Subject: Six-wheeled bomb disposal robot, 25 a year

Dear all,

I run the technical workshop of a national police force. We build and repair our bomb squads' equipment ourselves, and want a six-wheeled robot with an arm and claw, so that nobody has to walk up to a suspect object. We'd build 25 a year, for at most 15,000 euros each in parts and labour.

It works in buildings and trains and outdoors in rain. It may be 650 mm wide and, without the arm, 1.2 m long. Four people lift it into the truck, so it should weigh no more than 110 kg. It must climb a 25 degree ramp, do 2 km/h and pass over debris 60 mm high.

The arm must pick objects up off the floor and lift 10 kg held 850 mm ahead of the front tyres. The claw must take objects 120 mm wide and turn them half a turn each way. The operator needs one view of the claw and a separate one for looking around. If power or signal is lost, or somebody hits the stop button, everything must stop and hold.

It also carries our existing disposal tool: 44 mm in diameter, 460 mm long, 2.4 kg, with a two-core lead at its rear end.

We keep our control cable: 150 m long, 10 mm thick, with an eight-pole M17 plug. Squads drag it round corners, so its plug mustn't take the pull. We want radio control as well, but the tool must never be fired by radio, nor with the claw in its way.

Everything in the truck is 24 V. The robot should run for 3 hours and charge from the truck's outlet, which gives 29 V and 8 A. The squads must be able to change its batteries without taking the arm off.

Regards,
Head of technical workshop

---

**What the ramp and the tarmac ask of the wheels**

My sum of masses comes to about 109 kg, so I size the drive for 119 kg with a load in the claw. The 25 degree ramp needs 119 × 9.81 × sin 25° = 493 N, which is 41 Nm a side on 330 mm tyres. Turning on the spot is harder. With 195 N on each wheel, a friction of 0.7 and the outer axles 356 mm from the middle one, the scrub is 194 Nm. Over a 450 mm track that makes 431 N, or 71 Nm, a side.

A 400 W worm gearmotor of 3,000 rpm and 40:1 gives about 35 Nm. A 15:28 chain stage makes that 65 Nm and 40 rpm, or 2.5 km/h. Its peak of 70 Nm becomes 130 Nm. The ramp is thus continuous duty and turning is short-time duty, which suits a controller that gives 25 A a channel and 45 A for ten seconds.

Six wheel motors would do away with the chains. But on a crest one wheel carries its whole side, so each motor would have to be nearly as large: six at 6.2 kg are 37 kg, against 16 kg for two with their chains. Mass and price both decide for two.

**Two batteries in a narrow hull**

Three hours at 24 V lead me to two 12 V, 35 Ah lithium iron phosphate batteries, 10 kg together. Lead-acid ones are cheaper, but at 22 kg they would bring the robot to 121 kg. The lithium ones are built to work in series at 60 A and, with both drive channels, arm and electronics at their limits, at 2 × 45 + 18 = 108 A for ten seconds. Side by side they need 268 mm. With 58 mm a side for chains and wall, and 327 mm for the wheels, the robot would be 711 mm wide. In line they fit a 250 mm hull, and the robot measures 577 mm over the tyre knobs.

The motors drive the rear axles, and chains lead on to the middle and front ones. That takes two chain planes. Driving the middle axles would take three, and the innermost would start 55 mm from the robot's middle, where the battery pocket reaches 67 mm.

The stub axles are 25 mm C45. If only the front wheel grips at peak torque, the rear axle's two chains pull with 2,300 and 3,570 N, and load its inner bearing with 10.6 kN. A double-row 3205 bears 14 kN at rest, so it goes there, with a 6005 at the wheel. Each axle is a cartridge in a turned aluminium housing, bolted to the wall and closed by a lip seal. The rims are aluminium too. If one wheel takes the whole 130 Nm, its key pushes with 10.4 kN on 72 mm² of the hub's keyway, which is 144 MPa, about half of what 6061-T6 bears before it yields.

**Reaching past the front tyres**

I put the shoulder at the rear top corner of the hull. A shoulder over the front axle would allow a shorter boom, but the whole arm would then hang ahead of the front axle; from the stern only the boom does. There is no turret, because the robot can turn itself, and a slewing ring would add mass and cost.

At full stretch the grip is 1.95 m from the shoulder. The load makes 98 N × 1.95 m = 191 Nm, and the arm's own 20 kg at about 0.7 m add 137 Nm, and the carried tool 24 N × 1.4 m = 34 Nm. A gearmotor at the joint would need another 10:1 behind a unit as large as a wheel drive. A 2,500 N screw jack needs only 1,580 N on its 229 mm lever there, and holds without power.

The elbow is tighter. Load, boom and tool make about 172 Nm just where the jack's lever shrinks to 52 mm. That is 3,300 N, so I take a 4,500 N jack. It stands on a folded steel bridge on the lower arm.

Both joints turn on 20 mm stainless pins in bronze bushes. The lower arm is 40 × 25 × 3 mm box section in 6061, bent soft and then aged. The boom is a 38 × 3 mm tube, bonded into a welded cradle, since a weld would soften it where it is bent hardest.

**A claw that turns**

A 25 mm tempered steel tube runs through the boom and carries the claw. The grip lies 58 mm off its axis, so 10 kg ask for 5.7 Nm. The 6 Nm gearmotor gives 10.8 Nm through 20:36 teeth, and has a brake.

Through the tube, a 1,500 N actuator at the boom's tail pulls a rod, which spreads the tails of two finger levers through links. Shut, each tail gets 1,335 N sideways, and about 410 N arrive at each jaw. Open to 140 mm, only some 135 N remain. The jaws swivel, so they lie flat on what they hold.

The main camera stands above the boom and looks along it at the claw. Its 5 Nm worm drive carries about 1.5 kg at 0.1 m, or 1.5 Nm. A small camera pans 170 degrees each way on the lower arm; its axis stands square to the arm, and about 0.33 kg with its centre of mass within 53 mm of it asks for less than 0.2 Nm of the drive's 2 Nm.

**Sheet, bar and bought units**

At 25 a year no mould or die pays. The hull is 4 mm 5052 sheet, laser-cut, folded and welded: one folded belly between two flat sides. Beams are sawn from bar or box section, while housings, axles and hubs are turned. Pieces with bored seats, pockets or faces on several sides, such as the gear case, the junction box and the jaws, are milled. Motors, jacks, cameras, chains, wheels and switchgear are bought.

**Cables, and who may fire**

The control cable hangs by a wire-mesh grip on a stern eye, so its plug takes no pull. The boom's motors, home switch and camera share one trunk along the right arm member, with loops at the joints. It ends in a box on the cradle with five sockets, so a failed unit is unplugged there. The elbow jack and the tool have their own lines.

The tool hangs in two clamps under the boom. One of its relays is fed only over a separate pair in the control cable, the other only while a switch senses the wrist at its zero. Near half a turn the jaws stand in the tool's line, and the second relay is there for that.

**Putting it together and opening it again**

Hull, arm and cradle are welded and coated first. Axle cartridges follow, then the switches and sockets in the walls, gearmotors and chains, then the other electrics, the shoulder's jack and the batteries, then the covers. The arm is pinned on, the boom is built on the bench and pinned to it, and wheels and rails come last. The front battery lifts out under its cover. Arm and jack stand over the rear one, so it goes down through a belly hatch, with the robot on blocks 150 mm high.

**Against the brief**

The model doesn't yet have the stands and the battery support called for below.

- Width 650 mm: met, 577 mm.
- Length 1.2 m: met, 1,041 mm over the tyres and about 1,075 mm with the cable grip.
- Mass 110 kg: not shown, about 109 kg by estimate. With lead batteries and steel rims it would be 124 kg. The lithium batteries save 12 kg, and six aluminium rims of about 0.6 kg instead of 1.1 kg save 3 kg: 124 - 12 - 3 = 109 kg. The guard rails stay steel, since people will lift the robot by them. A quarter of it, 267 N, acts 187 mm beside the stern tab and bends the 16 × 2 mm tube with 50 Nm, or 182 MPa, while welded 6061 yields at about 110 MPa. The estimate has the carried tool in it but not the cables, and leaves only 1 kg. Their mass must be added before release and any excess cut, first at the steel mast socket; the first robot is to be weighed.
- Ramp: the torque suffices, 41 of 65 Nm; tyre grip and balance are to be tested.
- Speed 2 km/h: met, 2.5 km/h.
- Debris 60 mm: met, 72 mm under the rear battery's rods.
- 10 kg at 850 mm: met by the arm, which reaches about 975 mm with the boom level. On level ground the load tips the robot about its front axle with 98 N × 1.02 m = 100 Nm, and the 86 kg of hull and wheels resist with some 300 Nm. On wide objects the pads need a friction of 0.36, to be tested.
- Picking up off the floor: met, up to about 870 mm ahead of the tyres.
- 120 mm objects, half a turn each way: met, 140 mm and 180 degrees.
- Two views: two cameras give them, but cable and radio each carry one picture at a time, so the operator switches between them. If the squads need both at once, which is to be asked, the control board must join the pictures.
- Stop and hold: met for lost power and the stop button on level ground. On the ramp each wheel motor's brake must hold 41 / (40 × 28 / 15) = 0.55 Nm, which its order has to state. On a lost signal the control board must cut the drives itself, still to be programmed and tested. Wheels and wrist have spring-applied brakes, and screws or worms hold the rest. The price is that a dead robot can't roll and must be dragged or lifted; how to do that near a suspect object is still to be settled with the squads.
- Tool and control cable: met for fit, cable pull and firing conditions; radio can't fire the tool. The cable's pin layout and the tool's recoil aren't given and must be asked for; clamps and boom are then to be calculated for the recoil and tested against it.
- Three hours: to be tested. The mean current must stay below 35 / 3 = 11.7 A, while one wheel motor at full load draws 21 A. Lead batteries would give only about 27 of their 35 Ah in three hours, or 9 A.
- Radio control: a bought receiver on the rear deck and an aerial on the arm provide it; its range is to be tested.
- Charging: met, through a deck socket fused at 10 A, if the outlet limits its own current; otherwise a charger must go between. Each battery gets 14.5 V, and filling takes 35 / 8 = 4.4 hours.
- Battery change with the arm on: missed as yet for the rear one. The front one needs the arm raised while there is still power, so that its cover can slide up the jack, and the rear one needs the blocks. With flat batteries the truck's outlet has to raise the arm, as the jack draws 5 of its 8 A; to be tested. Hands reach under the robot, so before release the blocks must become stands that hold its tyres, with a support that lowers the battery. How the robot gets onto them, and how the support is guided and let down, is still to be worked out.
- Rain: foam tape, lip seals and sealed connectors are in place; to be tested.
- 15,000 euros: not costed; parts and labour must be priced before release. Two drive motors, no turret, folded sheet and bought jacks serve it.

design.py (build123d, millimetres) builds the pieces and their assembly, and ends with product, the parts list, where each made piece names the folder of its shop programs. Its other words: bodies: what moves as one, the first standing still; joins: how the copies of a body hold; joints: a tree, each at 0 in the pose drawn; loops: pins that close a linkage; couples: gears, screws, belts and cables; rolls: how it runs on the floor; order: each copy with the way it comes from, and how far; show: about six seconds of the product at work; along: threaded on before the wire is fixed; bends: pressed aside as the other moves; yearly: how many are made in a year; spec: the ratings, loads, sizes and flows of such a product; drives: what moves each axis; tools: tool points with their payload; harnesses: wires and cables with their ends, holds and runs, cut to length. Part 1 of 5:

FILE: design.py
"""Six-wheeled bomb disposal robot. The claw points to -x, the robot's left is -y, the middle axle lies over the origin."""
from math import acos, asin, atan2, cos, degrees, dist, hypot, pi, radians, sin, sqrt, tan

from build123d import *


# ---- Threads and standard parts. Screws in tapped holes go in with medium thread locker.
PITCH = {3: 0.5, 4: 0.7, 5: 0.8, 6: 1, 8: 1.25, 10: 1.5, 12: 1.75, 16: 2}
FINE_PITCH = {8: 1, 20: 1.5}
CLEAR = {3: 3.4, 4: 4.5, 5: 5.5, 6: 6.6, 8: 9, 10: 10.5}
CAP_HEAD = {3: (5.5, 2.5), 4: (7, 3), 5: (8.5, 4), 6: (10, 5), 8: (13, 6), 12: (18, 10)}  # ISO 4762: head, key
BUTTON_HEAD = {3: (5.7, 1.65, 2), 4: (7.6, 2.2, 2.5), 5: (9.5, 2.75, 3), 6: (10.5, 3.3, 4), 6.35: (11, 3.3, 4), 8: (14, 4.4, 5)}  # ISO 7380
HEX_HEAD = {6: (10, 4), 8: (13, 5.3), 10: (16, 6.4)}  # ISO 4017: flats, height
WIDE_WASHER = {6: (17, 6.4, 3), 10: (30, 10.5, 2.5)}  # DIN 7349, ISO 7093: outside, bore, thickness
LOCK_NUT = {5: (8, 4.7, 6.2), 6: (10, 5.2, 7), 8: (13, 6.8, 9.2), 10: (16, 8.4, 11.4), 12: (18, 10.8, 14.4), 16: (24, 14.8, 19.6)}  # ISO 7040
SEAT_PRESS = 0.02  # N7 seats of ball bearings in aluminium
GASKET_T, GASKET_GAP = 2, 1.7  # rubber sheet, free and squeezed
BOX_WALL, BOX_R = 3, 3  # all box sections
CLINCH = {4: (5.4, 7.9, 2), 6: (8.7, 11, 4)}  # self-clinching nuts: shank, body, height
CAMERA_THREAD, CAMERA_PITCH = 6.35, 1.27  # 1/4-20 UNC
SIDES = LEFT, RIGHT = -1, 1
UP, DOWN, AFT, FORE = (0, 0, 1), (0, 0, -1), (1, 0, 0), (-1, 0, 0)
TO_LEFT, TO_RIGHT = (0, -1, 0), (0, 1, 0)

# ---- Wheels: 13 x 5.00-6 tyres on 6 inch bead seats
TYRE_D, TYRE_W, BEAD_D, RIM_D, RIM_W = 330, 125, 152, 172, 100
KNOBS = 32
WHEEL_Y, AXLE_Z = 225, TYRE_D / 2
HUB_Y, WHEEL_WASHER_T = (192, 236), 6

# ---- Chain drive: ISO 606 08B-1
CHAIN_PITCH, ROLLER_D, CHAIN_INNER, CHAIN_W, CHAIN_H, TOOTH_W = 12.7, 8.5, 7.8, 17, 11.6, 7.2
AXLE_LINKS, DRIVE_LINKS = 28, 40
AXLE_PITCH = AXLE_LINKS * CHAIN_PITCH
AXLES = {"front": -AXLE_PITCH, "middle": 0, "rear": AXLE_PITCH}
AXLE_TEETH, WHEEL_TEETH, PINION_TEETH, IDLER_TEETH = 18, 28, 15, 15
TOOTH_H, TOOTH_BEVEL, ROLLER_SEAT_R = 2.5, (1, 4), 4.4
SPROCKET_HUB_D, SPROCKET_L, TOOTH_FROM, INNER_SPROCKET_Y = 45, 22, 3, 77
OUTER_SPROCKET_Y = INNER_SPROCKET_Y + SPROCKET_L
PINION_Y, PINION_L = INNER_SPROCKET_Y + TOOTH_FROM, 28
INNER_CHAIN_Y = PINION_Y + TOOTH_W / 2
OUTER_CHAIN_Y = INNER_CHAIN_Y + SPROCKET_L  # the clips of the connecting links face the 5 mm between the two chains
DRIVE_CENTRES = 114.5
MOTOR_X = AXLE_PITCH - DRIVE_CENTRES
MOTOR_FACE_Y, MOTOR_SHAFT_D, MOTOR_PILOT_D, MOTOR_BOLTS = 60, 19, 40, 52
MOTOR_SHAFT_END = PINION_Y + PINION_L - 0.5
WORM_OFFSET, MOTOR_Y, MOTOR_D, BRAKE_D, MOTOR_SOCKET = 36, 41, 80, 68, (88, 165)
BRACKET_T, BRACKET_BEND, BRACKET_X, BRACKET_TOP, BRACKET_TOE_Y, BRACKET_FOOT = 6, 10, (-37, 145), 38, 27, [(x, 38) for x in (-24, 8, 100, 132)]
BRACKET_SLIDE = 6  # the gearmotors slide to tension their chains
BEARER_T, BEARER_W, BEARER_END_W, BEARER_TAPER_Y, BEARER_SLOT = 10, 68, 32, 70, 8
BEARER_X = [MOTOR_X + (a[0] + b[0]) / 2 for a, b in (BRACKET_FOOT[:2], BRACKET_FOOT[2:])]
TENSIONER_T, TENSIONER_W, TENSIONER_TRAVEL, TENSIONER_X = 5, (50, 22), 56, 9 * CHAIN_PITCH  # the travel takes up 2 % of a chain
IDLER_RACE_D, IDLER_RACE_W, IDLER_POST_D = 16, 9, 28
IDLERS = [(x, y, s) for s in SIDES for x, y in ((-TENSIONER_X, INNER_CHAIN_Y), (TENSIONER_X, OUTER_CHAIN_Y))]
CHAIN_GUIDE_D, CHAIN_GUIDE_T, CHAIN_GUIDE_STEM = 32, 5, 10

# ---- Stub axles: a 6005 at the wheel, a double-row 3205 at the overhung chains, DIN 6885 keys
AXLE_D, AXLE_COLLAR_D, AXLE_Y = 25, 30, (INNER_SPROCKET_Y + 0.5, 264)
KEY_W, KEY_H, KEY_L, KEY_DEPTH, KEY_Y, SPROCKET_KEY_L = 8, 7, 32, 4, 214, 40
KEYWAY = {3: 1.4, 6: 2.8, 8: 3.3}  # depth in the hub, by the key's width
BEARING_D, BEARING_W, BEARING_Y = 47, 12, (121, 168)
CHAIN_BEARING_D, CHAIN_BEARING_W = 52, 20.6
SEAL_Y, SEAL_W = 182, 7
HOUSING_D, HOUSING_END, SPIGOT_D, FLANGE_D, FLANGE_T, FLANGE_PCD, NUT_RING_T = 60, 190, 60, 96, 11, 76, 5
FLANGE_SCREWS = 6
END_WASHER_D, END_WASHER_T = 32, 3

# ---- Hull
HULL_Y, HULL_T, HULL_BEND = 125, 4, 5
INSIDE_Y = HULL_Y - HULL_T
NOSE_X, TAIL_X, KEEL_Z = -440, 468, 84
FLOOR_Z = KEEL_Z + HULL_T
DECK = [(NOSE_X, 263), (-165, 334), (112, 334), (322, 453), (TAIL_X, 453)]
KEEL = [DECK[0], (NOSE_X, 130), (-412, KEEL_Z), (400, KEEL_Z), (TAIL_X, 180), DECK[-1]]
SEAL_T, COVER_T, COVER_JOINT_X = 2, 2, 92
SEAL_FREE_T = 3  # the covers squeeze it by a third, down to their spacers
DECK_TOP = SEAL_T + COVER_T
REAR_DECK_Z = DECK[-1][1] + DECK_TOP
LEDGE_T, LEDGE_H = 12, 15
OPENING_Y = INSIDE_Y - LEDGE_T
COVER_SCREW_X, COVER_SCREW_Y = (-385, -205, -125, 55, 145, 295, 345, 452), INSIDE_Y - LEDGE_T / 2
DECK_BEAM_W, DECK_BEAM_H, DECK_BEAM_X = 30, 12, (-421, 449)
FLOOR_BEAM_X, REAR_BEAM_L = (-157, -22), 180
SLOT_X, SLOT_W, SLOT_RIM, LIP_X, SLIT_W = (-36, 80), 38, 6, (-14, 79), 0.6
APRON_Z = DECK[1][1] + DECK_TOP + SLOT_RIM
LAP, LAP_T, COVER_GAP, COVER_SPACER_D = 15, 6, 1, 8
DRAIN_D, DRAINS = 8, [(x, s * 110) for x in (-220, -80, 60, 295, 385) for s in SIDES]  # on both sides of every bay
BATTERY, BATTERY_X, BATTERY_POLE = (195, 130, 164), (-277.5, 98.5), (78, 38)  # BCI group U1: a pole near each end of one long side
BATTERY_POCKET, BATTERY_MAT = (201, 134), (185, 124, 4)  # a U1 is 197 x 132 x 186 at most; the mat lifts it over the welds
BATTERY_PACKING_H, FRONT_STOP_Z = 60, 138
BOOT_D, BOOT_H, POLE_D = 22, 20, 16
BAR_T, BAR_BOLT_Y = 5, BATTERY_POCKET[1] / 2 + 3
BATTERY_STOP_L = BATTERY_X[0] - BATTERY_POCKET[0] / 2 - NOSE_X - HULL_T
HATCH, HATCHWAY, HATCH_SCREWS = (215, 210), (205, 166), [(x, s * 95) for x in (-80, 0, 80) for s in SIDES]  # under the rear battery
BULKHEAD_T, BULKHEAD_X, BULKHEAD_Z, BULKHEAD_NOTCH = 2, 321, (232, 436), (-49, 358)  # the notch, from (y, z) on, takes the isolator
LEADWAY_D, LEADWAY_BORE, LEADWAYS = 26, 20, [(-84, 257), (84, 257), (-101, 289), (101, 289), (-101, 330), (95, 390)]  # as (y, z)
VENT_AT, VENT_SCREWS, BREATHER_AT = (212, 360), 36, (-13, 303)
STACK_AT, STACK_BORE, STACK_H = [(356, -78), (388, -78)], 17.5, 66  # on the deck, as (x, y)
STERN_EYE_AT, BOW_EYE_Z, RING_D, RING_T, RING_Z = (446, 330), 200, 35, 10, 27

# ---- Electrics in the hull: places on the side walls as (x, z)
FUSE_AT, FUSE_BLOCK_AT, CONTACTOR_AT, UNIT_SCREWS = (-172, 290), (58, 276), (178, 290), 52
ISOLATOR_AT, ARMING_AT = (312, 386), (280, 385)
STUD_H, POLE_H, ISOLATOR_STUD_X, FUSE_STUD_X, CONTACTOR_STUD_X = 36, 6, 13, 18, 22
TETHER_AT, TRUNK_AT, ELBOW_SOCKET_AT, TOOL_SOCKET_AT = (422, 368), (412, 366), (348, 366), (380, 366)
PANEL_D, SOCKET_D, SOCKET_H, SOCKET_TAIL, PLUG_H, PLUG_ARM = 22, 16, 12, 14, 40, 28
TETHER_D, TETHER_ANGLE, SOCK_AT, SOCK_ANGLE, SOCK_D, SOCK_L, BAIL_D = 10, -15, (510, 309), -65, 13, 90, 1.6
PAN_SOCKET_AT, CHARGE_AT, STOP_AT = (390, 95), (226, -76), (436, 55)  # on the deck, as (x, y)
STOP_BOX, STOP_SCREWS, STOP_LEAD_X, STOP_LEAD_D = (64, 60, 62), [(-16, -20), (-16, 20)], -20, 12
TIE_MOUNT_H = 6
LEFT_TIES, RIGHT_TIES = [(-60, 290), (290, 285), (250, 330)], [(-160, 292), (55, 285), (-50, 290), (88, 303), (190, 292), (290, 300)]
TIE_MOUNTS = [(place, LEFT) for place in LEFT_TIES] + [(place, RIGHT) for place in RIGHT_TIES]
TRAY_T, TRAY_X, TRAY_W, TRAY_TONGUE_W, TRAY_EAR_Y, TRAY_EAR_Z, TRAY_SCREW = 3, 335, 128, 30, (70, 106), 429, (360, 96)
CONTROLLER, CONTROLLER_SCREWS = (40, 140, 76), (120, 52)
CONTROLLER_Z = BULKHEAD_Z[0] + BULKHEAD_T + CONTROLLER[2] / 2
BOARD, BOARD_Z, BOARD_HOLES, STANDOFF_H = (124, 200, 1.6), 340, [(x, y) for x in (-56, 56) for y in (-94, 0, 94)], 12
RECEIVER, RECEIVER_X, RECEIVER_SCREWS, RECEIVER_LEAD_X, RECEIVER_LEAD_D = (76, 120, 62), 362, (36, 84), 20, 20
RECEIVER_Z = REAR_DECK_Z + GASKET_GAP
SHADE_X, SHADE_Y, SHADE_Z, SHADE_LIP = (282, 464), 90, 542, 16

# ---- Guard rails and mast
RAIL_D, RAIL_WALL, RAIL_BEND, TAB_T = 16, 2, 48, 6
RAIL_OFF = TAB_T + RAIL_D / 2
PLUG_PRESS = 0.06  # of an end plug in its tube, with its ribs laid flat
RAIL_Y, RAIL_FRONT_Y, RAIL_REAR_Z = 262, 110, 428
RAIL = [(NOSE_X - RAIL_OFF, RAIL_FRONT_Y, 180), (NOSE_X - RAIL_OFF, RAIL_FRONT_Y, 378), (-412, RAIL_Y, 368), (295, RAIL_Y, 368),
        (TAIL_X + RAIL_OFF, RAIL_Y, RAIL_REAR_Z), (TAIL_X + RAIL_OFF, 20, RAIL_REAR_Z)]
TAB, TAB_HOLES, TAB_FRONT_Z, TAB_REAR_Y = (80, 52), [(22, 0), (58, 0)], 210, 75
MAST_Y, MAST_SOCKET_D, MAST_SOCKET_Z, MAST_D, MAST_Z = -177, 28, (RAIL_REAR_Z - 20, 730), 12, (660, 1062)
MAST_PLUG_H, MAST_ARM_L, MAST_ARM_T = 22, 100, 6

# ---- Lower arm. Its frame: origin on the shoulder, x aft along the members
SHOULDER, ARM_ANGLE, SHOULDER_RANGE = (428, 0, 418), 21, (-9, 61)
MEMBER_H, MEMBER_W, MEMBER_Y, MEMBER_END = 40, 25, 143, -655
ARM_RISE, FOOT_ANGLE, FOOT_BEND, FOOT_PAST = 55, 32, 140, 25
MEMBER_TOP, MEMBER_INNER = ARM_RISE + MEMBER_H / 2, MEMBER_Y - MEMBER_W / 2
CROSS_D, CROSS_WALL, CROSS_X = 35, 5, (-262, -617)
ELBOW_ON_ARM, LIFT_ON_ARM, ANCHOR_ON_ARM = (-682, 39), (CROSS_X[0], 15), (-295, 137)
PIN_D, BUSH_D, BUSH_L, BUSH_FLANGE_T, BOSS_D, BOSS_L, END_PLAY = 20, 25, 22, 2, 32, 30, 0.2
WELD_PLAY = 0.5  # on each side of a pivot between two weldments
SHOULDER_TUBE_Y = MEMBER_Y - BOSS_L / 2 - BUSH_FLANGE_T - WELD_PLAY
SHOULDER_PIN_Y = MEMBER_Y + BOSS_L / 2 + WELD_PLAY
LUG_T, EYE_GAP, EYE_D = 8, 24, 12
SEAT_TOP = MEMBER_TOP + LUG_T
JACK_D = 32
JACK_FOOT, LIFT_MOTOR_D, LIFT_MOTOR_OFFSET, JACK_MOTOR_D, JACK_MOTOR_OFFSET = (-160, 0, 145), 50, 42, 56, 52
BRIDGE_T, BRIDGE_X, BRIDGE_LEG, BRIDGE_Y, BRIDGE_KNEE, BRIDGE_TOP, BRIDGE_FOOT_Y = 5, (-352, -222), 34, 45, 118, 160, (106, 134)
BRIDGE_BEND = 1.5 * BRIDGE_T
BRIDGE_BOLT_D, BRIDGE_BOLT_L, BRIDGE_BOLT_X, BRIDGE_BOLT_Y = 10, 12, (-339, -235), 119
SEAT_X, SEAT_Y, SEAT_END_W = (-572, -154), (104, 152), 16  # the bridge's seats on the members
ARM_TIE_X, ARM_MOUNT_X = (-145, -590), (-315, -450)
AERIAL_X, AERIAL_ANGLE, AERIAL_L, AERIAL_STUD = -640, 29, 215, 53
SLEEVE_D = 10

# ---- Small camera. Its frame: origin on the pan axis, on top of the bridge
PAN_X, PAN_RANGE = -272, (-170, 170)
PAN_HOOD, PAN_HOOD_Z, HOOD_T = (106, 100), (2, 54), 2
PAN_DRIVE_H, PLATTER_Z, PAN_LEAD_X = 16, 23, 24
PAN_DRIVE_SCREWS, PAN_CAMERA_SCREWS = [(6, -27), (6, 27)], [(-8, -20), (-8, 20)]
PAN_HOOD_SCREW_X, PAN_LENS_Z, PAN_WINDOW_D = (-14, 4), 38, 18

# ---- Boom. Its frame: origin on the boom's axis over the elbow, x aft
BOOM_ANGLE, BOOM_RISE, ELBOW_RANGE = 28.5, 40, (-60, 30)
BOOM_D, BOOM_WALL, BOOM_X = 38, 3, (-770, 236)
CRADLE, CRADLE_X, CRADLE_CAP_T, CRADLE_COLLAR_H = 45, (-258, 130), 12, 50
CRADLE_BORE = BOOM_D + 0.3  # room for the epoxy
ELBOW_LUG_Y = CRADLE / 2 + BUSH_FLANGE_T + WELD_PLAY
CRANK, CRANK_ROOT = (-236, -102), (-252, -180)
NOSE_CAP_D, NOSE_SOCKET = 50, 18
ROLL_BEARING_D, ROLL_BEARING_W = 37, 7  # 6805
THRUST_D, THRUST_W, THRUST_RACE_T, THRUST_SEAT = 42, 11, 3.2, ROLL_BEARING_W + 0.5  # 51105
ROLL_D, ROLL_BORE, ROLL_X = 25, 20.2, (-958, 264)
ROLL_TUBE_D, ROLL_END_PLAY = ROLL_D - 0.03, 0.8  # the steel tube slides in its bearings as the aluminium boom grows with heat
COLLAR_D, COLLAR_L, COLLAR_NECK_L, COLLAR_DOG = 43, 22, 9.5, 16
NOSE_SEAL, NOSE_SEAL_SEAT, ROD_SEAL = (45, 35, 7), THRUST_SEAT + THRUST_W + 1, (12, 6, 4)  # outside, bore, width
DOG_D, DOG_L, DOG_HOLE, DOG_AT = 4, {8: 1.5, 12: 3}, 4.1, 7.5  # dog point of an ISO 4028 M6 set screw, by its length
THRUST_X = BOOM_X[0] - THRUST_SEAT
COLLAR_X = THRUST_X - THRUST_W
GEAR_MODULE, GEAR_TEETH, ROLL_PINION_TEETH, GEAR_FACE, GEAR_L, BACKLASH = 1.5, 36, 20, 9, 21, 0.1
GEAR_CENTRES = GEAR_MODULE * (GEAR_TEETH + ROLL_PINION_TEETH) / 2
GEAR_CASE_R, GEAR_ROOM_R, GEAR_SOCKET, GEAR_ROOM, GEAR_COVER_H = (38, 28), (30, 19), 16, 23, 28
GEAR_X = BOOM_X[1] + ROLL_BEARING_W
BOOM_DOG_X = (BOOM_X[0] + NOSE_SOCKET / 2, BOOM_X[1] - GEAR_SOCKET / 2, CRADLE_X[1] + CRADLE_CAP_T / 2)
DOWEL_D, GEAR_SCREWS, GEAR_DOWELS = 4, [(-24, -24), (-24, 24), (54, -20), (54, 20)], [(-34, 0), (65.5, 0)]
ROLL_MOTOR_D, ROLL_MOTOR_L, ROLL_MOTOR_PILOT, ROLL_MOTOR_PCD, ROLL_MOTOR_WALL, ROLL_SHAFT_D, ROLL_KEY = 36, 88, 22, 28, 4, 8, 3
ROLL_BRAKE_D, ROLL_BRAKE_L = 32, 20
GRIP_PILOT, GRIP_PCD, GRIP_MOTOR_L = 20, 52, 86
HOME_D, HOME_L, HOME_AT, HOME_GAP, FLAG_D = 8, 30, 7, 1, 5  # the roll's home switch, and the screw on the gear that it senses
HOME_R = COLLAR_D / 2 + FLAG_D + HOME_GAP
TERMINAL_X, TERMINAL_Y, TERMINAL_SCREWS = (-246, -202), 42.5, [(-238, 13), (-210, 13)]
JUNCTION, JUNCTION_AT, JUNCTION_WALL, JUNCTION_SCREWS = (112, 36, 30), (70, 1), 4, (103, 27)
PORT_D, PORT_H, PORT_TAIL, PORT_X, GLAND_D, GLAND_Z, GLAND_L, TRUNK_D = 8, 4, 9, range(-22, 43, 16), 20, 14, 22, 12
RAM_X, SWIVEL_L, ROD_D, ROD_X, ROD_THREAD = 245, 25, 6, (-1034, 205), 30
ROD_GUIDE_D, ROD_GUIDE_X = 18.6, range(-730, 0, 230)
TOOL_D, TOOL_X, TOOL_Z, TOOL_CLAMP_X = 44, (-988, -528), -80, (-735, -655)
TOP_RAIL_D, TOP_RAIL_X, TOP_RAIL_Z, RAIL_CLAMP_X = 16, (-638, -146), 36, (-545, -284)
CLAMP_T, CLAMP_WALL, CLAMP_GAP, CLAMP_EAR = 20, 6, 2, 11
TOOL_BOLT_Z, RAIL_BOLT_Z = (32, -115), (-32, 57)

# ---- Claw
WRIST_X, WRIST_D, WRIST_L, WRIST_DOG, TONGUE_L, PALM_GAP, PALM_T = -930, 50, 60, 14, 28, 30, 5
PALM_BOLT = (WRIST_X - WRIST_L + TONGUE_L / 2, 13)
ROLL_DOG_X = (WRIST_X - WRIST_DOG, COLLAR_X - COLLAR_DOG, GEAR_X + DOG_AT)
FINGER_PIVOT, FINGER_TAIL, FINGER_OPEN = (-1075, 40), (70, 5), 18.5
FINGER_PIN_D, FINGER_BUSH_D, LEVER_T, LEVER_EYE = 10, 13, 20, 13
FINGER_BUSH_BORE = FINGER_PIN_D + 0.05  # the bush closes as it is pressed in
LINK_L, LINK_W, LINK_T, LINK_PIN_D, LINK_PIN_L, CROSSHEAD_PIN_Y, CROSSHEAD = 39, 12, 4, 6, 28, 11, (30, 33)
GUIDE_W, GUIDE_PLAY, GUIDE_Z = 8, 0.08, 19.5  # the crosshead's ribs in the palm plates
BLADE_T, BLADE_H, BLADE_ROOT, BLADE_KNEE, BLADE_L, BLADE_CRANK, BLADE_SCREW_X = 10, 22, -20, -58, 205, 20, (-29, -47)
BLADE_Y, GRIP_REACH = 27, 171  # the blades stand clear of a pipe that lies between the jaws
JAW, JAW_T, JAW_EAR, JAW_STOP, JAW_SWING, JAW_PIN_D = (64, 36), 6, (12, 5), (8, 25), 17.5, 5
NECK_L, NECK_H, NECK_R = 21, 13.5, 2.5
WAVE_WASHER, WAVE_GAP = (10, 5.3, 0.5), 0.7  # DIN 137 A, 0.9 high or more when free
PAD, PAD_T = (64, 10), 5
PAYLOAD_KG = 10

# ---- Main camera. Its frame: origin on the tilt axis, x aft along the hood
TILT_AT, TILT_ANGLE, TILT_RANGE = (121, 165), 14, (-17, 73)
SADDLE_PAD, SADDLE_PAD_X, SADDLE_SCREW_Y = (20, 32, 8), (-115, -10, 105), 9
SADDLE_Y, SADDLE_T, SADDLE_SCREWS = 33, 3, [(x, s * SADDLE_SCREW_Y) for x in SADDLE_PAD_X for s in SIDES]
SADDLE_Z = CRADLE / 2 + SADDLE_PAD[2]
SADDLE_CHEEK = [(-140, 46), (5, 72), (70, 62), (128, 46)]
YOKE_T, YOKE_BOLTS = 5, [(36, 50), (68, 50)]
TILT_SHAFT_D, TILT_SHAFT_Y, TILT_PILOT, TILT_PCD = 10, 62, 20, 38
TILT_HUB_D, TILT_HUB_L, TILT_HUB_PCD = 40, 20, 29
HOOD_X, HOOD_Y, HOOD_Z, HOOD_VISOR = (-198, 125), 68, (-31, 58), (57, 45)
ROOF_Z = HOOD_Z[1] - HOOD_T
CAMERA_X, CAMERA_SCREW_X, LENS_Z, WINDOW_X, WINDOW_D = (-168, -40), (-68, -50), 29, -181, 40
LAMP_SCREWS, LAMP_GROMMET = [(-125, -35), (-125, 35)], (-30, -46)


# ================================================================ Frames and linkages

def toward(at, way, across=None):
    """The place at a point whose z runs along way and whose x along across."""
    return Location(Plane(origin=at, x_dir=across, z_dir=way))


def point(frame, x=0, y=0, z=0):
    return (frame * Pos(x, y, z)).position


def heading(frame, way):
    return point(frame, *way) - point(frame)


def polar(radius, angle, centre=(0, 0)):
    return centre[0] + radius * cos(radians(angle)), centre[1] + radius * sin(radians(angle))


def bolt_circle(pcd, count=4, start=45):
    return [polar(pcd / 2, start + 360 * k / count) for k in range(count)]


def corners(length, width):
    return [(i * length / 2, j * width / 2) for i in SIDES for j in SIDES]


def on_deck(x, y=0, lift=0):
    """A place on the hull's top line, z square to the deck."""
    (x0, z0), (x1, z1) = next(pair for pair in zip(DECK, DECK[1:]) if x <= pair[1][0])
    slope = (z1 - z0) / (x1 - x0)
    return Pos(x, y, z0 + slope * (x - x0)) * Rot(0, -degrees(atan2(slope, 1)), 0) * Pos(0, 0, lift)


def on_wall(at, side, y=HULL_Y, facing=1):
    """A place at (x, z) on one side, z pointing outboard (facing 1) or inboard (-1), x aft."""
    return toward((at[0], side * y, at[1]), (0, side * facing, 0), AFT)


def on_axle(x, side, y, facing=1):
    """A place on an axle, z pointing outboard (facing 1) or inboard (-1), x up."""
    return toward((x, side * y, AXLE_Z), (0, side * facing, 0), UP)


def on_boom(x, way=AFT, y=0, z=0):
    """A place on the boom, z along it, x to the right."""
    return BOOM * toward((x, y, z), way, TO_RIGHT)


def pitch_radius(teeth):
    return CHAIN_PITCH / 2 / sin(pi / teeth)


def crosshead_x(opening):
    """Where the crosshead's pins stand when each finger is opened by that angle."""
    x, y = polar(hypot(*FINGER_TAIL), degrees(atan2(FINGER_TAIL[1], FINGER_TAIL[0])) - opening, FINGER_PIVOT)
    return x - sqrt(LINK_L**2 - (y - CROSSHEAD_PIN_Y) ** 2)


FLIP = Rot(180, 0, 0)
ARM = Pos(SHOULDER) * Rot(0, ARM_ANGLE, 0)
ELBOW = point(ARM, ELBOW_ON_ARM[0], 0, ELBOW_ON_ARM[1])
BOOM = Pos(ELBOW) * Rot(0, -BOOM_ANGLE, 0) * Pos(0, 0, BOOM_RISE)
HEAD = BOOM * Pos(TILT_AT[0], 0, TILT_AT[1]) * Rot(0, -TILT_ANGLE, 0)
PAN = ARM * Pos(PAN_X, 0, BRIDGE_TOP)
LIFT_PIN = point(ARM, LIFT_ON_ARM[0], 0, LIFT_ON_ARM[1])
ANCHOR_PIN = point(ARM, ANCHOR_ON_ARM[0], 0, ANCHOR_ON_ARM[1])
CRANK_PIN = point(BOOM, CRANK[0], 0, CRANK[1])
LIFT_JACK = toward(JACK_FOOT, LIFT_PIN - Vector(JACK_FOOT), TO_RIGHT)
ELBOW_JACK = toward(ANCHOR_PIN, CRANK_PIN - ANCHOR_PIN, TO_RIGHT)
MEMBER_LINE = [(MEMBER_END, ARM_RISE), (-ARM_RISE / tan(radians(FOOT_ANGLE)), ARM_RISE), polar(FOOT_PAST, -FOOT_ANGLE)]
GRIP_STROKE = crosshead_x(0) - crosshead_x(FINGER_OPEN)
GUIDE_X = round(crosshead_x(0) - GRIP_STROKE / 2 - FINGER_PIVOT[0])  # the middle of the palm plates' slot
RAIL_TABS = [place for s in SIDES for place in (toward((NOSE_X, s * RAIL_FRONT_Y, TAB_FRONT_Z), FORE, (0, -s, 0)), toward((TAIL_X, s * TAB_REAR_Y, RAIL_REAR_Z), AFT, DOWN))]
IDLER_Z = AXLE_Z + pitch_radius(AXLE_TEETH) - pitch_radius(IDLER_TEETH)  # under a new chain
FLANGE_HOLES = bolt_circle(FLANGE_PCD, FLANGE_SCREWS, 0)  # as (up, along)
WALL_SCREW_AT = [(x + s * UNIT_SCREWS / 2, z) for x, z in (FUSE_AT, CONTACTOR_AT, FUSE_BLOCK_AT) for s in SIDES]
TETHER_PLUG = on_wall(TETHER_AT, LEFT) * Rot(0, 0, TETHER_ANGLE)
SOCK = on_wall(SOCK_AT, LEFT, HULL_Y + RING_Z) * Rot(0, 0, SOCK_ANGLE)
BAIL_ANGLE = degrees(atan2(SOCK_AT[1] - STERN_EYE_AT[1], SOCK_AT[0] - STERN_EYE_AT[0]))
EYES = [*[on_wall(STERN_EYE_AT, s) * Rot(0, 0, -s * BAIL_ANGLE) for s in SIDES], toward((NOSE_X, 0, BOW_EYE_Z), FORE, UP)]
BOARD_AT = toward((TRAY_X - TRAY_T + STANDOFF_H, 0, BOARD_Z), AFT, TO_RIGHT)
JAW_PIN = polar(GRIP_REACH, 180 - BLADE_CRANK, (BLADE_KNEE, 0))  # on the blade, as (x, z)
VENT_SCREW_AT = [(VENT_AT[0] + s * VENT_SCREWS / 2, VENT_AT[1]) for s in SIDES]
HATCH_AT = Pos(BATTERY_X[1], 0, KEEL_Z)
BATTERY_SEATS = [Pos(BATTERY_X[0], 0, FLOOR_Z), HATCH_AT * Rot(0, 0, 180)]
BATTERIES = [seat * Pos(0, 0, BATTERY_MAT[2]) for seat in BATTERY_SEATS]
PLUS, MINUS = 1, -1
LUG_ANGLES = {(1, PLUS): -115, (1, MINUS): 45, (2, PLUS): 180, (2, MINUS): 20}
POLES = {(k, sign): BATTERIES[k - 1] * Pos(sign * BATTERY_POLE[0], BATTERY_POLE[1], BATTERY[2]) * Rot(0, 0, angle) for (k, sign), angle in LUG_ANGLES.items()}


# ================================================================ Sketches and features

def outline(points, plane=Plane.XY):
    """A polygon through (x, y) or, where the corner is rounded, (x, y, radius)."""
    with BuildSketch(plane) as sketch:
        with BuildLine():
            Polyline([p[:2] for p in points], close=True)
        make_face()
        for x, y, radius in (p for p in points if len(p) == 3):
            fillet(sketch.vertices().sort_by_distance((x, y, 0))[0], radius)
    return sketch.sketch


def wrapped(circles, plane=Plane.XY):
    """The outline that a band takes round circles (x, y, radius), listed counter-clockwise."""
    pairs = list(zip(circles, circles[1:] + circles[:1]))
    normals = [degrees(atan2(b[1] - a[1], b[0] - a[0]) - acos((a[2] - b[2]) / dist(a[:2], b[:2]))) for a, b in pairs]
    with BuildSketch(plane) as sketch:
        with BuildLine():
            for k, (a, b) in enumerate(pairs):
                if a[2]:
                    CenterArc(a[:2], a[2], normals[k - 1], (normals[k] - normals[k - 1]) % 360)
                Line(polar(a[2], normals[k], a), polar(b[2], normals[k], b))
        make_face()
    return sketch.sketch


def beside(line, gap):
    """The corners of the line that runs gap to the left of this one."""
    ways = [(Vector(b) - Vector(a)).normalized() for a, b in zip(line, line[1:])]
    shifts = [(a + b) * (gap / (1 + a.dot(b))) for a, b in zip(ways[:1] + ways, ways + ways[-1:])]
    return [(x - shift.Y, y + shift.X) for (x, y), shift in zip(line, shifts)]


def folded(line, thickness, radius, plane):
    """The section of a bent sheet that lies to the left of line; radius is the bends' inner one."""
    near, far = list(line), beside(line, thickness)
    for k in range(1, len(line) - 1):
        a, b, c = map(Vector, line[k - 1:k + 2])
        turns_left = (b - a).cross(c - b).Z > 0
        near[k] += (radius + thickness * turns_left,)
        far[k] += (radius + thickness * (not turns_left),)
    return outline(near + far[::-1], plane)


def turned(*steps):
    """Half the section of a round piece, from (diameter, z)."""
    return outline([(d / 2, *rest) for d, *rest in steps], Plane.XZ)


def ring(outer, inner, plane=Plane.XY):
    with BuildSketch(plane) as sketch:
        Circle(outer / 2)
        Circle(inner / 2, mode=Mode.SUBTRACT)
    return sketch.sketch


def box_section(width, height, plane):
    with BuildSketch(plane) as sketch:
        RectangleRounded(width, height, BOX_R)
        Rectangle(width - 2 * BOX_WALL, height - 2 * BOX_WALL, mode=Mode.SUBTRACT)
    return sketch.sketch


def hexagon(flats, z=0):
    with BuildSketch(Plane.XY.offset(z)) as sketch:
        RegularPolygon(flats / 2, 6, major_radius=False)
    return sketch.sketch


def involute_teeth(teeth, z):
    """A spur gear of 20 degrees with a tooth on +x."""
    pitch = GEAR_MODULE * teeth / 2
    base, tip, root = pitch * cos(radians(20)), pitch + GEAR_MODULE, pitch - 1.25 * GEAR_MODULE
    roll = lambda r: tan(acos(base / r)) - acos(base / r)
    half = lambda r: degrees((pi * GEAR_MODULE / 2 - BACKLASH) / 2 / pitch + roll(pitch) - roll(max(r, base)))
    flank = [max(root, base), (max(root, base) + tip) / 2, tip]
    with BuildSketch() as tooth:
        with BuildLine():
            arcs = [ThreePointArc([polar(r, s * half(r)) for r in flank]) for s in SIDES]
            Line(arcs[0] @ 1, arcs[1] @ 1)
            Polyline(arcs[0] @ 0, (0, 0), arcs[1] @ 0)
        make_face()
    with BuildSketch(Plane.XY.offset(z)) as sketch:
        Circle(root)
        with PolarLocations(0, teeth):
            add(tooth.sketch)
    return sketch.sketch


def tooth_gap(teeth):
    """ISO 606: a roller's seat between two arcs. It opens toward +x."""
    seat, flank = 65 - 45 / teeth, 0.15 * ROLLER_D * (teeth + 2)
    with BuildSketch() as gap:
        with BuildLine():
            CenterArc((0, 0), ROLLER_SEAT_R, 180 - seat, 2 * seat)
            arcs = [CenterArc(polar(ROLLER_SEAT_R + flank, s * (180 - seat)), flank, -s * seat, s * degrees(3 * TOOTH_H / flank)) for s in SIDES]
            Line(arcs[0] @ 1, arcs[1] @ 1)
        make_face()
    return gap.sketch


def tooth_gaps(teeth):
    gap = tooth_gap(teeth)
    with BuildSketch() as sketch:
        with PolarLocations(pitch_radius(teeth), teeth):
            add(gap)
    return sketch.sketch


def deck_slot(grown=0, z=0):
    """The way of the lift jack through the deck."""
    with BuildSketch(Plane.XY.offset(z)) as sketch:
        with Locations((sum(SLOT_X) / 2, 0)):
            RectangleRounded(SLOT_X[1] - SLOT_X[0] + 2 * grown, SLOT_W + 2 * grown, 5 + grown)
    return sketch.sketch


def boss(at, way, diameter, length, mode=Mode.ADD):
    with Locations(toward(at, way)):
        Cylinder(diameter / 2, length, align=(Align.CENTER, Align.CENTER, Align.MIN), mode=mode)


def hole(at, way, diameter, depth):
    boss(at, way, diameter, depth, Mode.SUBTRACT)


def through(at, way, diameter, reach=60):
    """A hole that runs reach to both sides of a point."""
    hole(Vector(at) - Vector(way) * reach, way, diameter, 2 * reach)


def tapped(at, way, thread, depth):
    """A blind thread, drilled three pitches deeper."""
    hole(at, way, thread, depth)
    hole(at, way, thread - PITCH[thread], depth + 3 * PITCH[thread])


def block(xs, ys, zs, mode=Mode.ADD):
    with Locations((sum(xs) / 2, sum(ys) / 2, sum(zs) / 2)):
        Box(abs(xs[1] - xs[0]), abs(ys[1] - ys[0]), abs(zs[1] - zs[0]), mode=mode)


def about(half):
    return -half, half


def keyed_bore(diameter, key):
    """A bore along z with a DIN 6885 keyway on +x."""
    through((0, 0, 0), UP, diameter)
    block((0, diameter / 2 + KEYWAY[key]), about(key / 2), about(60), Mode.SUBTRACT)


# ================================================================ Hull

def hull_side(holes):
    with BuildPart() as side:
        extrude(outline([KEEL[0], *[(*p, HULL_BEND + HULL_T) for p in KEEL[1:-1]], *DECK[:0:-1]], Plane.XZ), HULL_T / 2, both=True)
        with BuildSketch(Plane.XZ):
            with Locations([(x, AXLE_Z) for x in AXLES.values()]):
                Circle(SPIGOT_D / 2 + 0.15)
                with Locations([(x, z) for z, x in FLANGE_HOLES]):
                    Circle(CLEAR[5] / 2)
            with Locations([(x, IDLER_Z + TENSIONER_TRAVEL / 2) for x in about(TENSIONER_X)]):
                SlotCenterToCenter(TENSIONER_TRAVEL, CLEAR[10], rotation=90)
            with Locations(STERN_EYE_AT):
                Circle(CLEAR[10] / 2)
            with Locations((SHOULDER[0], SHOULDER[2])):
                Circle(BOSS_D / 2 + 0.15)
            for at, diameter in holes:
                with Locations(at):
                    Circle(diameter / 2)
        extrude(amount=HULL_T, both=True, mode=Mode.SUBTRACT)
    return side.part


def make_left_side():
    return hull_side([(ISOLATOR_AT, PANEL_D + 0.4), (TETHER_AT, SOCKET_D + 0.4), (BREATHER_AT, SOCKET_D + 0.4), (VENT_AT, 18),
                      *[(at, CLEAR[5]) for at in WALL_SCREW_AT], *[(at, 4) for at in VENT_SCREW_AT]])


def make_right_side():
    return hull_side([(ARMING_AT, PANEL_D + 0.4), *[(at, SOCKET_D + 0.4) for at in (TRUNK_AT, ELBOW_SOCKET_AT, TOOL_SOCKET_AT)]])


def make_belly():
    with BuildPart() as belly:
        extrude(folded(KEEL, HULL_T, HULL_BEND, Plane.XZ), INSIDE_Y, both=True)
        with BuildSketch(Plane.XY.offset(KEEL_Z)):
            with Locations([(BATTERY_X[0], s * BAR_BOLT_Y) for s in SIDES]):
                Circle(CLEAR[6] / 2)
            with Locations((BATTERY_X[1], 0)):
                RectangleRounded(*HATCHWAY, 8)
                with Locations(HATCH_SCREWS):
                    Circle(CLINCH[6][0] / 2)
            with Locations([(MOTOR_X + x, s * y) for x, y in BRACKET_FOOT for s in SIDES]):
                SlotCenterToCenter(BRACKET_SLIDE, CLEAR[6])
            with Locations(DRAINS):
                Circle(DRAIN_D / 2)
        extrude(amount=HULL_T, mode=Mode.SUBTRACT)
        for tab in RAIL_TABS:
            for at in TAB_HOLES:
                through(point(tab, *at), AFT, CLINCH[6][0], 10)
        for y, z in corners(*CONTROLLER_SCREWS):
            through((TAIL_X, y, CONTROLLER_Z + z), AFT, CLEAR[5], 10)
        through((NOSE_X, 0, BOW_EYE_Z), AFT, CLEAR[10], 10)
    return belly.part


def make_ledge():
    """Lies inside the top edge of a side and takes the covers' screws."""
    top = [(NOSE_X + HULL_T, point(on_deck(NOSE_X + HULL_T)).Z), *DECK[1:-1], (TAIL_X - HULL_T, DECK[-1][1])]
    with BuildPart() as ledge:
        extrude(outline([(x, z - LEDGE_H) for x, z in top] + top[::-1], Plane.XZ), LEDGE_T / 2, both=True)
        for x in COVER_SCREW_X:
            through(point(on_deck(x)), heading(on_deck(x), UP), 5, 20)
    return ledge.part


def make_deck_beam():
    with BuildPart() as beam:
        Box(DECK_BEAM_W, 2 * OPENING_Y, DECK_BEAM_H, align=(Align.CENTER, Align.CENTER, Align.MAX))
    return beam.part


def make_floor_beam():
    with BuildPart() as beam:
        extrude(box_section(MEMBER_H, MEMBER_W, Plane.XZ), INSIDE_Y, both=True)
        for s in SIDES:
            hole((0, s * INNER_CHAIN_Y, 0), UP, CHAIN_GUIDE_STEM, MEMBER_W)  # vents, which take the chain guides
    return beam.part


def make_rear_floor_beam():
    """Stops the rear battery and stiffens the hatchway. It ends short of the sides, which keep their temper under the middle axles' flanges."""
    with BuildPart() as beam:
        extrude(box_section(MEMBER_H, MEMBER_W, Plane.XZ), REAR_BEAM_L / 2, both=True)
    return beam.part


def make_motor_bearer():
    """Welded to the floor and to both sides, under two screws of each motor bracket: it takes the drives' reaction to the walls."""
    half = [(BEARER_END_W / 2, -INSIDE_Y), (BEARER_W / 2, -BEARER_TAPER_Y), (BEARER_W / 2, BEARER_TAPER_Y), (BEARER_END_W / 2, INSIDE_Y)]
    with BuildPart() as bearer:
        extrude(outline(half + [(-x, y) for x, y in half[::-1]]), BEARER_T, dir=UP)
        with BuildSketch():
            with Locations([(MOTOR_X + x - BEARER_X[0], s * y) for x, y in BRACKET_FOOT[:2] for s in SIDES]):
                SlotCenterToCenter(BRACKET_SLIDE, BEARER_SLOT)
        extrude(amount=BEARER_T, mode=Mode.SUBTRACT)
    return bearer.part


def make_battery_stop():
    """An offcut of the deck beams' bar, on the bow plate."""
    with BuildPart() as stop:
        block((0, DECK_BEAM_H), about(DECK_BEAM_W / 2), (0, BATTERY_STOP_L))
    return stop.part


def make_battery_hatch():
    """The rear battery is clamped to it and comes out downward with it."""
    with BuildPart() as hatch:
        with BuildSketch():
            RectangleRounded(*HATCH, 10)
            with Locations(*HATCH_SCREWS, (0, -BAR_BOLT_Y), (0, BAR_BOLT_Y)):
                Circle(CLEAR[6] / 2, mode=Mode.SUBTRACT)
        extrude(amount=-HULL_T)
    return hatch.part


def make_bulkhead():
    """Floor and front wall of the electronics bay, sealed to the hull: it keeps off the chains' oil and what comes up the drains. A failed battery's gas passes over it to the stacks."""
    (low, high), (notch_y, notch_z) = BULKHEAD_Z, BULKHEAD_NOTCH
    with BuildPart() as bulkhead:
        extrude(folded([(BULKHEAD_X, high), (BULKHEAD_X, low), (TAIL_X - HULL_T, low)], BULKHEAD_T, BULKHEAD_T, Plane.XZ), INSIDE_Y, both=True)
        block((BULKHEAD_X, BULKHEAD_X + BULKHEAD_T), (-INSIDE_Y, notch_y), (notch_z, high), Mode.SUBTRACT)
        for y, z in LEADWAYS:
            through((BULKHEAD_X, y, z), AFT, LEADWAY_D, 5)
        with Locations((TRAY_X - TRAY_T / 2, 0, low)):
            Box(TRAY_T + 0.5, TRAY_TONGUE_W + 1, 4 * BULKHEAD_T, mode=Mode.SUBTRACT)
    return bulkhead.part


def make_tray_lug():
    """An offcut of the deck beams' bar, on a side wall. Origin under the tray's screw."""
    with BuildPart() as lug:
        block(about(DECK_BEAM_W / 2), (-12, INSIDE_Y - TRAY_SCREW[1]), (-DECK_BEAM_H, 0))
        through((0, 0, 0), UP, 5)
    return lug.part


def make_jack_lug():
    x, z = FLOOR_BEAM_X[0] - JACK_FOOT[0], FLOOR_Z + MEMBER_W - JACK_FOOT[2]
    with BuildPart() as lug:
        extrude(wrapped([(x - 17, z, 0), (x + 20, z, 0), (0, 0, 16)], Plane.XZ), LUG_T / 2, both=True)
        through((0, 0, 0), TO_RIGHT, EYE_D)
    return lug.part


def make_shoulder_tube():
    end = SHOULDER_TUBE_Y
    with BuildPart() as tube:
        extrude(ring(BOSS_D, PIN_D), end, both=True)
    return tube.part


def cover_sheet(line):
    return folded(beside(line, SEAL_T), COVER_T, COVER_T, Plane.XZ)


def deck_hole(x, y, diameter):
    through(point(on_deck(x, y)), heading(on_deck(x), UP), diameter, 8)


def make_front_cover():
    with BuildPart() as cover:
        extrude(cover_sheet([*DECK[:2], (COVER_JOINT_X - COVER_GAP / 2, DECK[1][1])]), HULL_Y, both=True)
        extrude(deck_slot(z=DECK[1][1]), 10, mode=Mode.SUBTRACT)  # with the arm raised, the cover slides up the jack
        for x in COVER_SCREW_X[:4]:
            for s in SIDES:
                deck_hole(x, s * COVER_SCREW_Y, CLEAR[5])
    return cover.part


def make_rear_cover():
    with BuildPart() as cover:
        extrude(cover_sheet([(COVER_JOINT_X + COVER_GAP / 2, DECK[2][1]), *DECK[2:]]), HULL_Y, both=True)
        for x in COVER_SCREW_X[4:]:
            for s in SIDES:
                deck_hole(x, s * COVER_SCREW_Y, CLEAR[5])
        for x, y in corners(*RECEIVER_SCREWS):
            deck_hole(RECEIVER_X + x, y, CLEAR[5])
        deck_hole(RECEIVER_X + RECEIVER_LEAD_X, 0, RECEIVER_LEAD_D)
        for x, y in STOP_SCREWS:
            deck_hole(STOP_AT[0] + x, STOP_AT[1] + y, CLEAR[5])
        deck_hole(STOP_AT[0] + STOP_LEAD_X, STOP_AT[1], STOP_LEAD_D)
        for x, y in STACK_AT:
            deck_hole(x, y, PANEL_D + 0.4)
        deck_hole(*PAN_SOCKET_AT, SOCKET_D + 0.4)
        deck_hole(*CHARGE_AT, SOCKET_D + 0.4)
    return cover.part


def make_lap_strip():
    """Seal-welded under the rear cover's lip, which begins at x = 0. The front cover ends on the foam in its rebate."""
    with BuildPart() as strip:
        block(about(LAP), about(OPENING_Y - 1), (SEAL_T - LAP_T, SEAL_T))
        block((-LAP, 0), about(OPENING_Y), (0, SEAL_T), Mode.SUBTRACT)
    return strip.part


def make_slot_rim():
    """Keeps what runs over the deck out of the jack's slot."""
    with BuildPart() as rim:
        extrude(deck_slot(SLOT_RIM), SLOT_RIM)
        extrude(deck_slot(), SLOT_RIM, mode=Mode.SUBTRACT)
    return rim.part


def make_slot_apron():
    """Lies on the slot's rim and shuts it round the jack, which parts its two lips as it swings."""
    way = heading(LIFT_JACK, UP)
    x = JACK_FOOT[0] + (APRON_Z + SEAL_T / 2 - JACK_FOOT[2]) * way.X / way.Z
    with BuildPart() as apron:
        extrude(deck_slot(SLOT_RIM), SEAL_T)
        with BuildSketch():
            with Locations((x, 0)):
                SlotOverall(round(JACK_D / way.Z) + 4, JACK_D + 1)
        extrude(amount=SEAL_T, mode=Mode.SUBTRACT)
        block(LIP_X, about(SLIT_W / 2), (0, SEAL_T), Mode.SUBTRACT)
        for edge in LIP_X:
            block((edge - SLIT_W / 2, edge + SLIT_W / 2), about(SLOT_W / 2), (0, SEAL_T), Mode.SUBTRACT)
    return apron.part


def deck_gasket(size, radius, screws, lead_x, lead_d):
    """Seals a box to the deck, round its lead and its screws."""
    with BuildPart() as gasket:
        with BuildSketch():
            RectangleRounded(*size[:2], radius)
            with Locations(screws):
                Circle(CLEAR[5] / 2, mode=Mode.SUBTRACT)
            with Locations((lead_x, 0)):
                Circle(lead_d / 2, mode=Mode.SUBTRACT)
        extrude(amount=GASKET_T)
    return gasket.part


def make_receiver_gasket():
    return deck_gasket(RECEIVER, 8, corners(*RECEIVER_SCREWS), RECEIVER_LEAD_X, RECEIVER_LEAD_D)


def make_stop_gasket():
    return deck_gasket(STOP_BOX, 5, STOP_SCREWS, STOP_LEAD_X, STOP_LEAD_D)


def make_sunshade():
    lip = -SHADE_LIP
    with BuildPart() as shade:
        extrude(folded([(SHADE_Y, lip), (SHADE_Y, 0), (-SHADE_Y, 0), (-SHADE_Y, lip)], COVER_T, COVER_T, Plane.YZ.offset(SHADE_X[0] - RECEIVER_X)), SHADE_X[1] - SHADE_X[0], dir=AFT)
        for x, y in corners(*RECEIVER_SCREWS):
            through((x, y, 0), UP, CLEAR[5])
    return shade.part


def make_tray():
    """Holds the control board upright. Its tongue stands in a slot of the bulkhead and its ears lie on two lugs, so it lifts straight out."""
    low, high, tongue, (inner, outer) = BOARD_Z - BOARD[1] / 2 - 3, BOARD_Z + BOARD[1] / 2 + 3, TRAY_TONGUE_W / 2, TRAY_EAR_Y
    edge, root, relief = TRAY_W / 2, TRAY_EAR_Z - 19, TRAY_EAR_Z - 7
    half = [(tongue, BULKHEAD_Z[0] - 6, 3), (tongue, low, 2), (edge, low, 5), (edge, root, 5), (outer, root, 3), (outer, high)]
    with BuildPart() as tray:
        extrude(folded([(TRAY_X, KEEL_Z), (TRAY_X, TRAY_EAR_Z), (TRAY_SCREW[0] + 12, TRAY_EAR_Z)], TRAY_T, 4, Plane.XZ), outer, both=True)
        extrude(outline(half + [(-y, *rest) for y, *rest in half[::-1]], Plane.YZ), TAIL_X, dir=AFT, mode=Mode.INTERSECT)
        block((TRAY_X - TRAY_T, TAIL_X), about(inner), (relief, high), Mode.SUBTRACT)
        block((TRAY_X - TRAY_T, TRAY_X), about(edge), (relief, high))
        for place in BOARD_HOLES:
            through(point(BOARD_AT, *place), AFT, 4.2)  # self-clinching standoffs
        for s in SIDES:
            through((TRAY_SCREW[0], s * TRAY_SCREW[1], TRAY_EAR_Z), UP, CLEAR[5], 5)
    return tray.part

def make_control_board():
    with BuildPart() as board:
        with BuildSketch():
            Rectangle(*BOARD[:2])
            with Locations(BOARD_HOLES):
                Circle(1.6, mode=Mode.SUBTRACT)
        extrude(amount=BOARD[2])
    return board.part


def make_battery_bar():
    with BuildPart() as bar:
        with BuildSketch():
            RectangleRounded(25, 2 * BAR_BOLT_Y + 20, 4)
            with Locations((0, -BAR_BOLT_Y), (0, BAR_BOLT_Y)):
                Circle(CLEAR[6] / 2, mode=Mode.SUBTRACT)
        extrude(amount=BAR_T)
    return bar.part


def make_battery_mat():
    with BuildPart() as mat:
        with BuildSketch():
            RectangleRounded(*BATTERY_MAT[:2], 6)
        extrude(amount=BATTERY_MAT[2])
    return mat.part


def guard_rail(side):
    with BuildPart() as rail:
        with BuildLine() as path:
            FilletPolyline([(x, side * y, z) for x, y, z in RAIL], radius=RAIL_BEND)
        sweep(ring(RAIL_D, RAIL_D - 2 * RAIL_WALL, Plane((RAIL[0][0], side * RAIL[0][1], RAIL[0][2]))), path.wire())
    return rail.part


def make_left_rail():
    return guard_rail(LEFT)


def make_right_rail():
    return guard_rail(RIGHT)


def make_rail_tab():
    with BuildPart() as tab:
        with BuildSketch():
            with Locations((TAB[0] / 2 - 11, 0)):
                RectangleRounded(*TAB, 5)
            with Locations(TAB_HOLES):
                Circle(CLEAR[6] / 2, mode=Mode.SUBTRACT)
        extrude(amount=TAB_T)
    return tab.part


def make_mast_socket():
    with BuildPart() as socket:
        extrude(ring(MAST_SOCKET_D, MAST_SOCKET_D - 2 * RAIL_WALL), MAST_SOCKET_Z[1] - MAST_SOCKET_Z[0])
        through((0, 0, RAIL_REAR_Z - MAST_SOCKET_Z[0]), TO_RIGHT, RAIL_D + 0.2)
    return socket.part


def make_mast_plug():
    spigot, bore = MAST_SOCKET_D - 4.2, MAST_D + 0.2
    with BuildPart() as plug:
        revolve(turned((bore, -20), (spigot - 2, -20), (spigot, -19), (spigot, 0), (MAST_SOCKET_D, 0), (MAST_SOCKET_D, MAST_PLUG_H - 4), (MAST_SOCKET_D - 8, MAST_PLUG_H), (bore, MAST_PLUG_H)), Axis.Z)
        hole((0, 0, MAST_PLUG_H / 2), AFT, 6, MAST_SOCKET_D)
    return plug.part


def make_mast_rod():
    with BuildPart() as rod:
        boss((0, 0, 0), DOWN, MAST_D, MAST_Z[1] - MAST_Z[0])
        tapped((0, 0, 0), DOWN, 6, 14)
    return rod.part


def make_mast_arm():
    """A breakaway strap through its eye can hold up a loop of the tether; a snag pulls on the stern eye, not on the mast."""
    with BuildPart() as arm:
        with BuildSketch():
            Circle(10)
            with Locations((MAST_ARM_L / 2, 0)):
                Rectangle(MAST_ARM_L, 10)
            with Locations((MAST_ARM_L - 10, 0)):
                SlotOverall(46, 22)
                SlotOverall(34, 10, mode=Mode.SUBTRACT)
            Circle(CLEAR[6] / 2, mode=Mode.SUBTRACT)
        extrude(amount=MAST_ARM_T)
    return arm.part


# ================================================================ Wheel drive

def make_bearing_housing():
    """z = 0 is the hull's inner face."""
    outer_seat, end, flange = BEARING_Y[1] - INSIDE_Y, HOUSING_END - INSIDE_Y, HULL_T + FLANGE_T
    seat, chain_seat = BEARING_D - SEAT_PRESS, CHAIN_BEARING_D - SEAT_PRESS
    with BuildPart() as housing:
        revolve(turned((CHAIN_BEARING_D + 1, 0), (SPIGOT_D - 1, 0), (SPIGOT_D, 0.5), (SPIGOT_D, HULL_T), (FLANGE_D, HULL_T), (FLANGE_D, flange - 1), (FLANGE_D - 2, flange),
                       (HOUSING_D, flange, 2), (HOUSING_D, end - 1), (HOUSING_D - 2, end), (BEARING_D + 1, end), (seat, end - 1), (seat, outer_seat),
                       (BEARING_D - 5, outer_seat), (BEARING_D - 5, CHAIN_BEARING_W), (chain_seat, CHAIN_BEARING_W), (chain_seat, 0.5)), Axis.Z)
        for x, y in FLANGE_HOLES:
            through((x, y, 0), UP, CLEAR[5])
    return housing.part


def make_nut_ring():
    with BuildPart() as nut_ring:
        extrude(ring(FLANGE_D, SPIGOT_D), NUT_RING_T)
        for x, y in FLANGE_HOLES:
            through((x, y, 0), UP, 5)
    return nut_ring.part
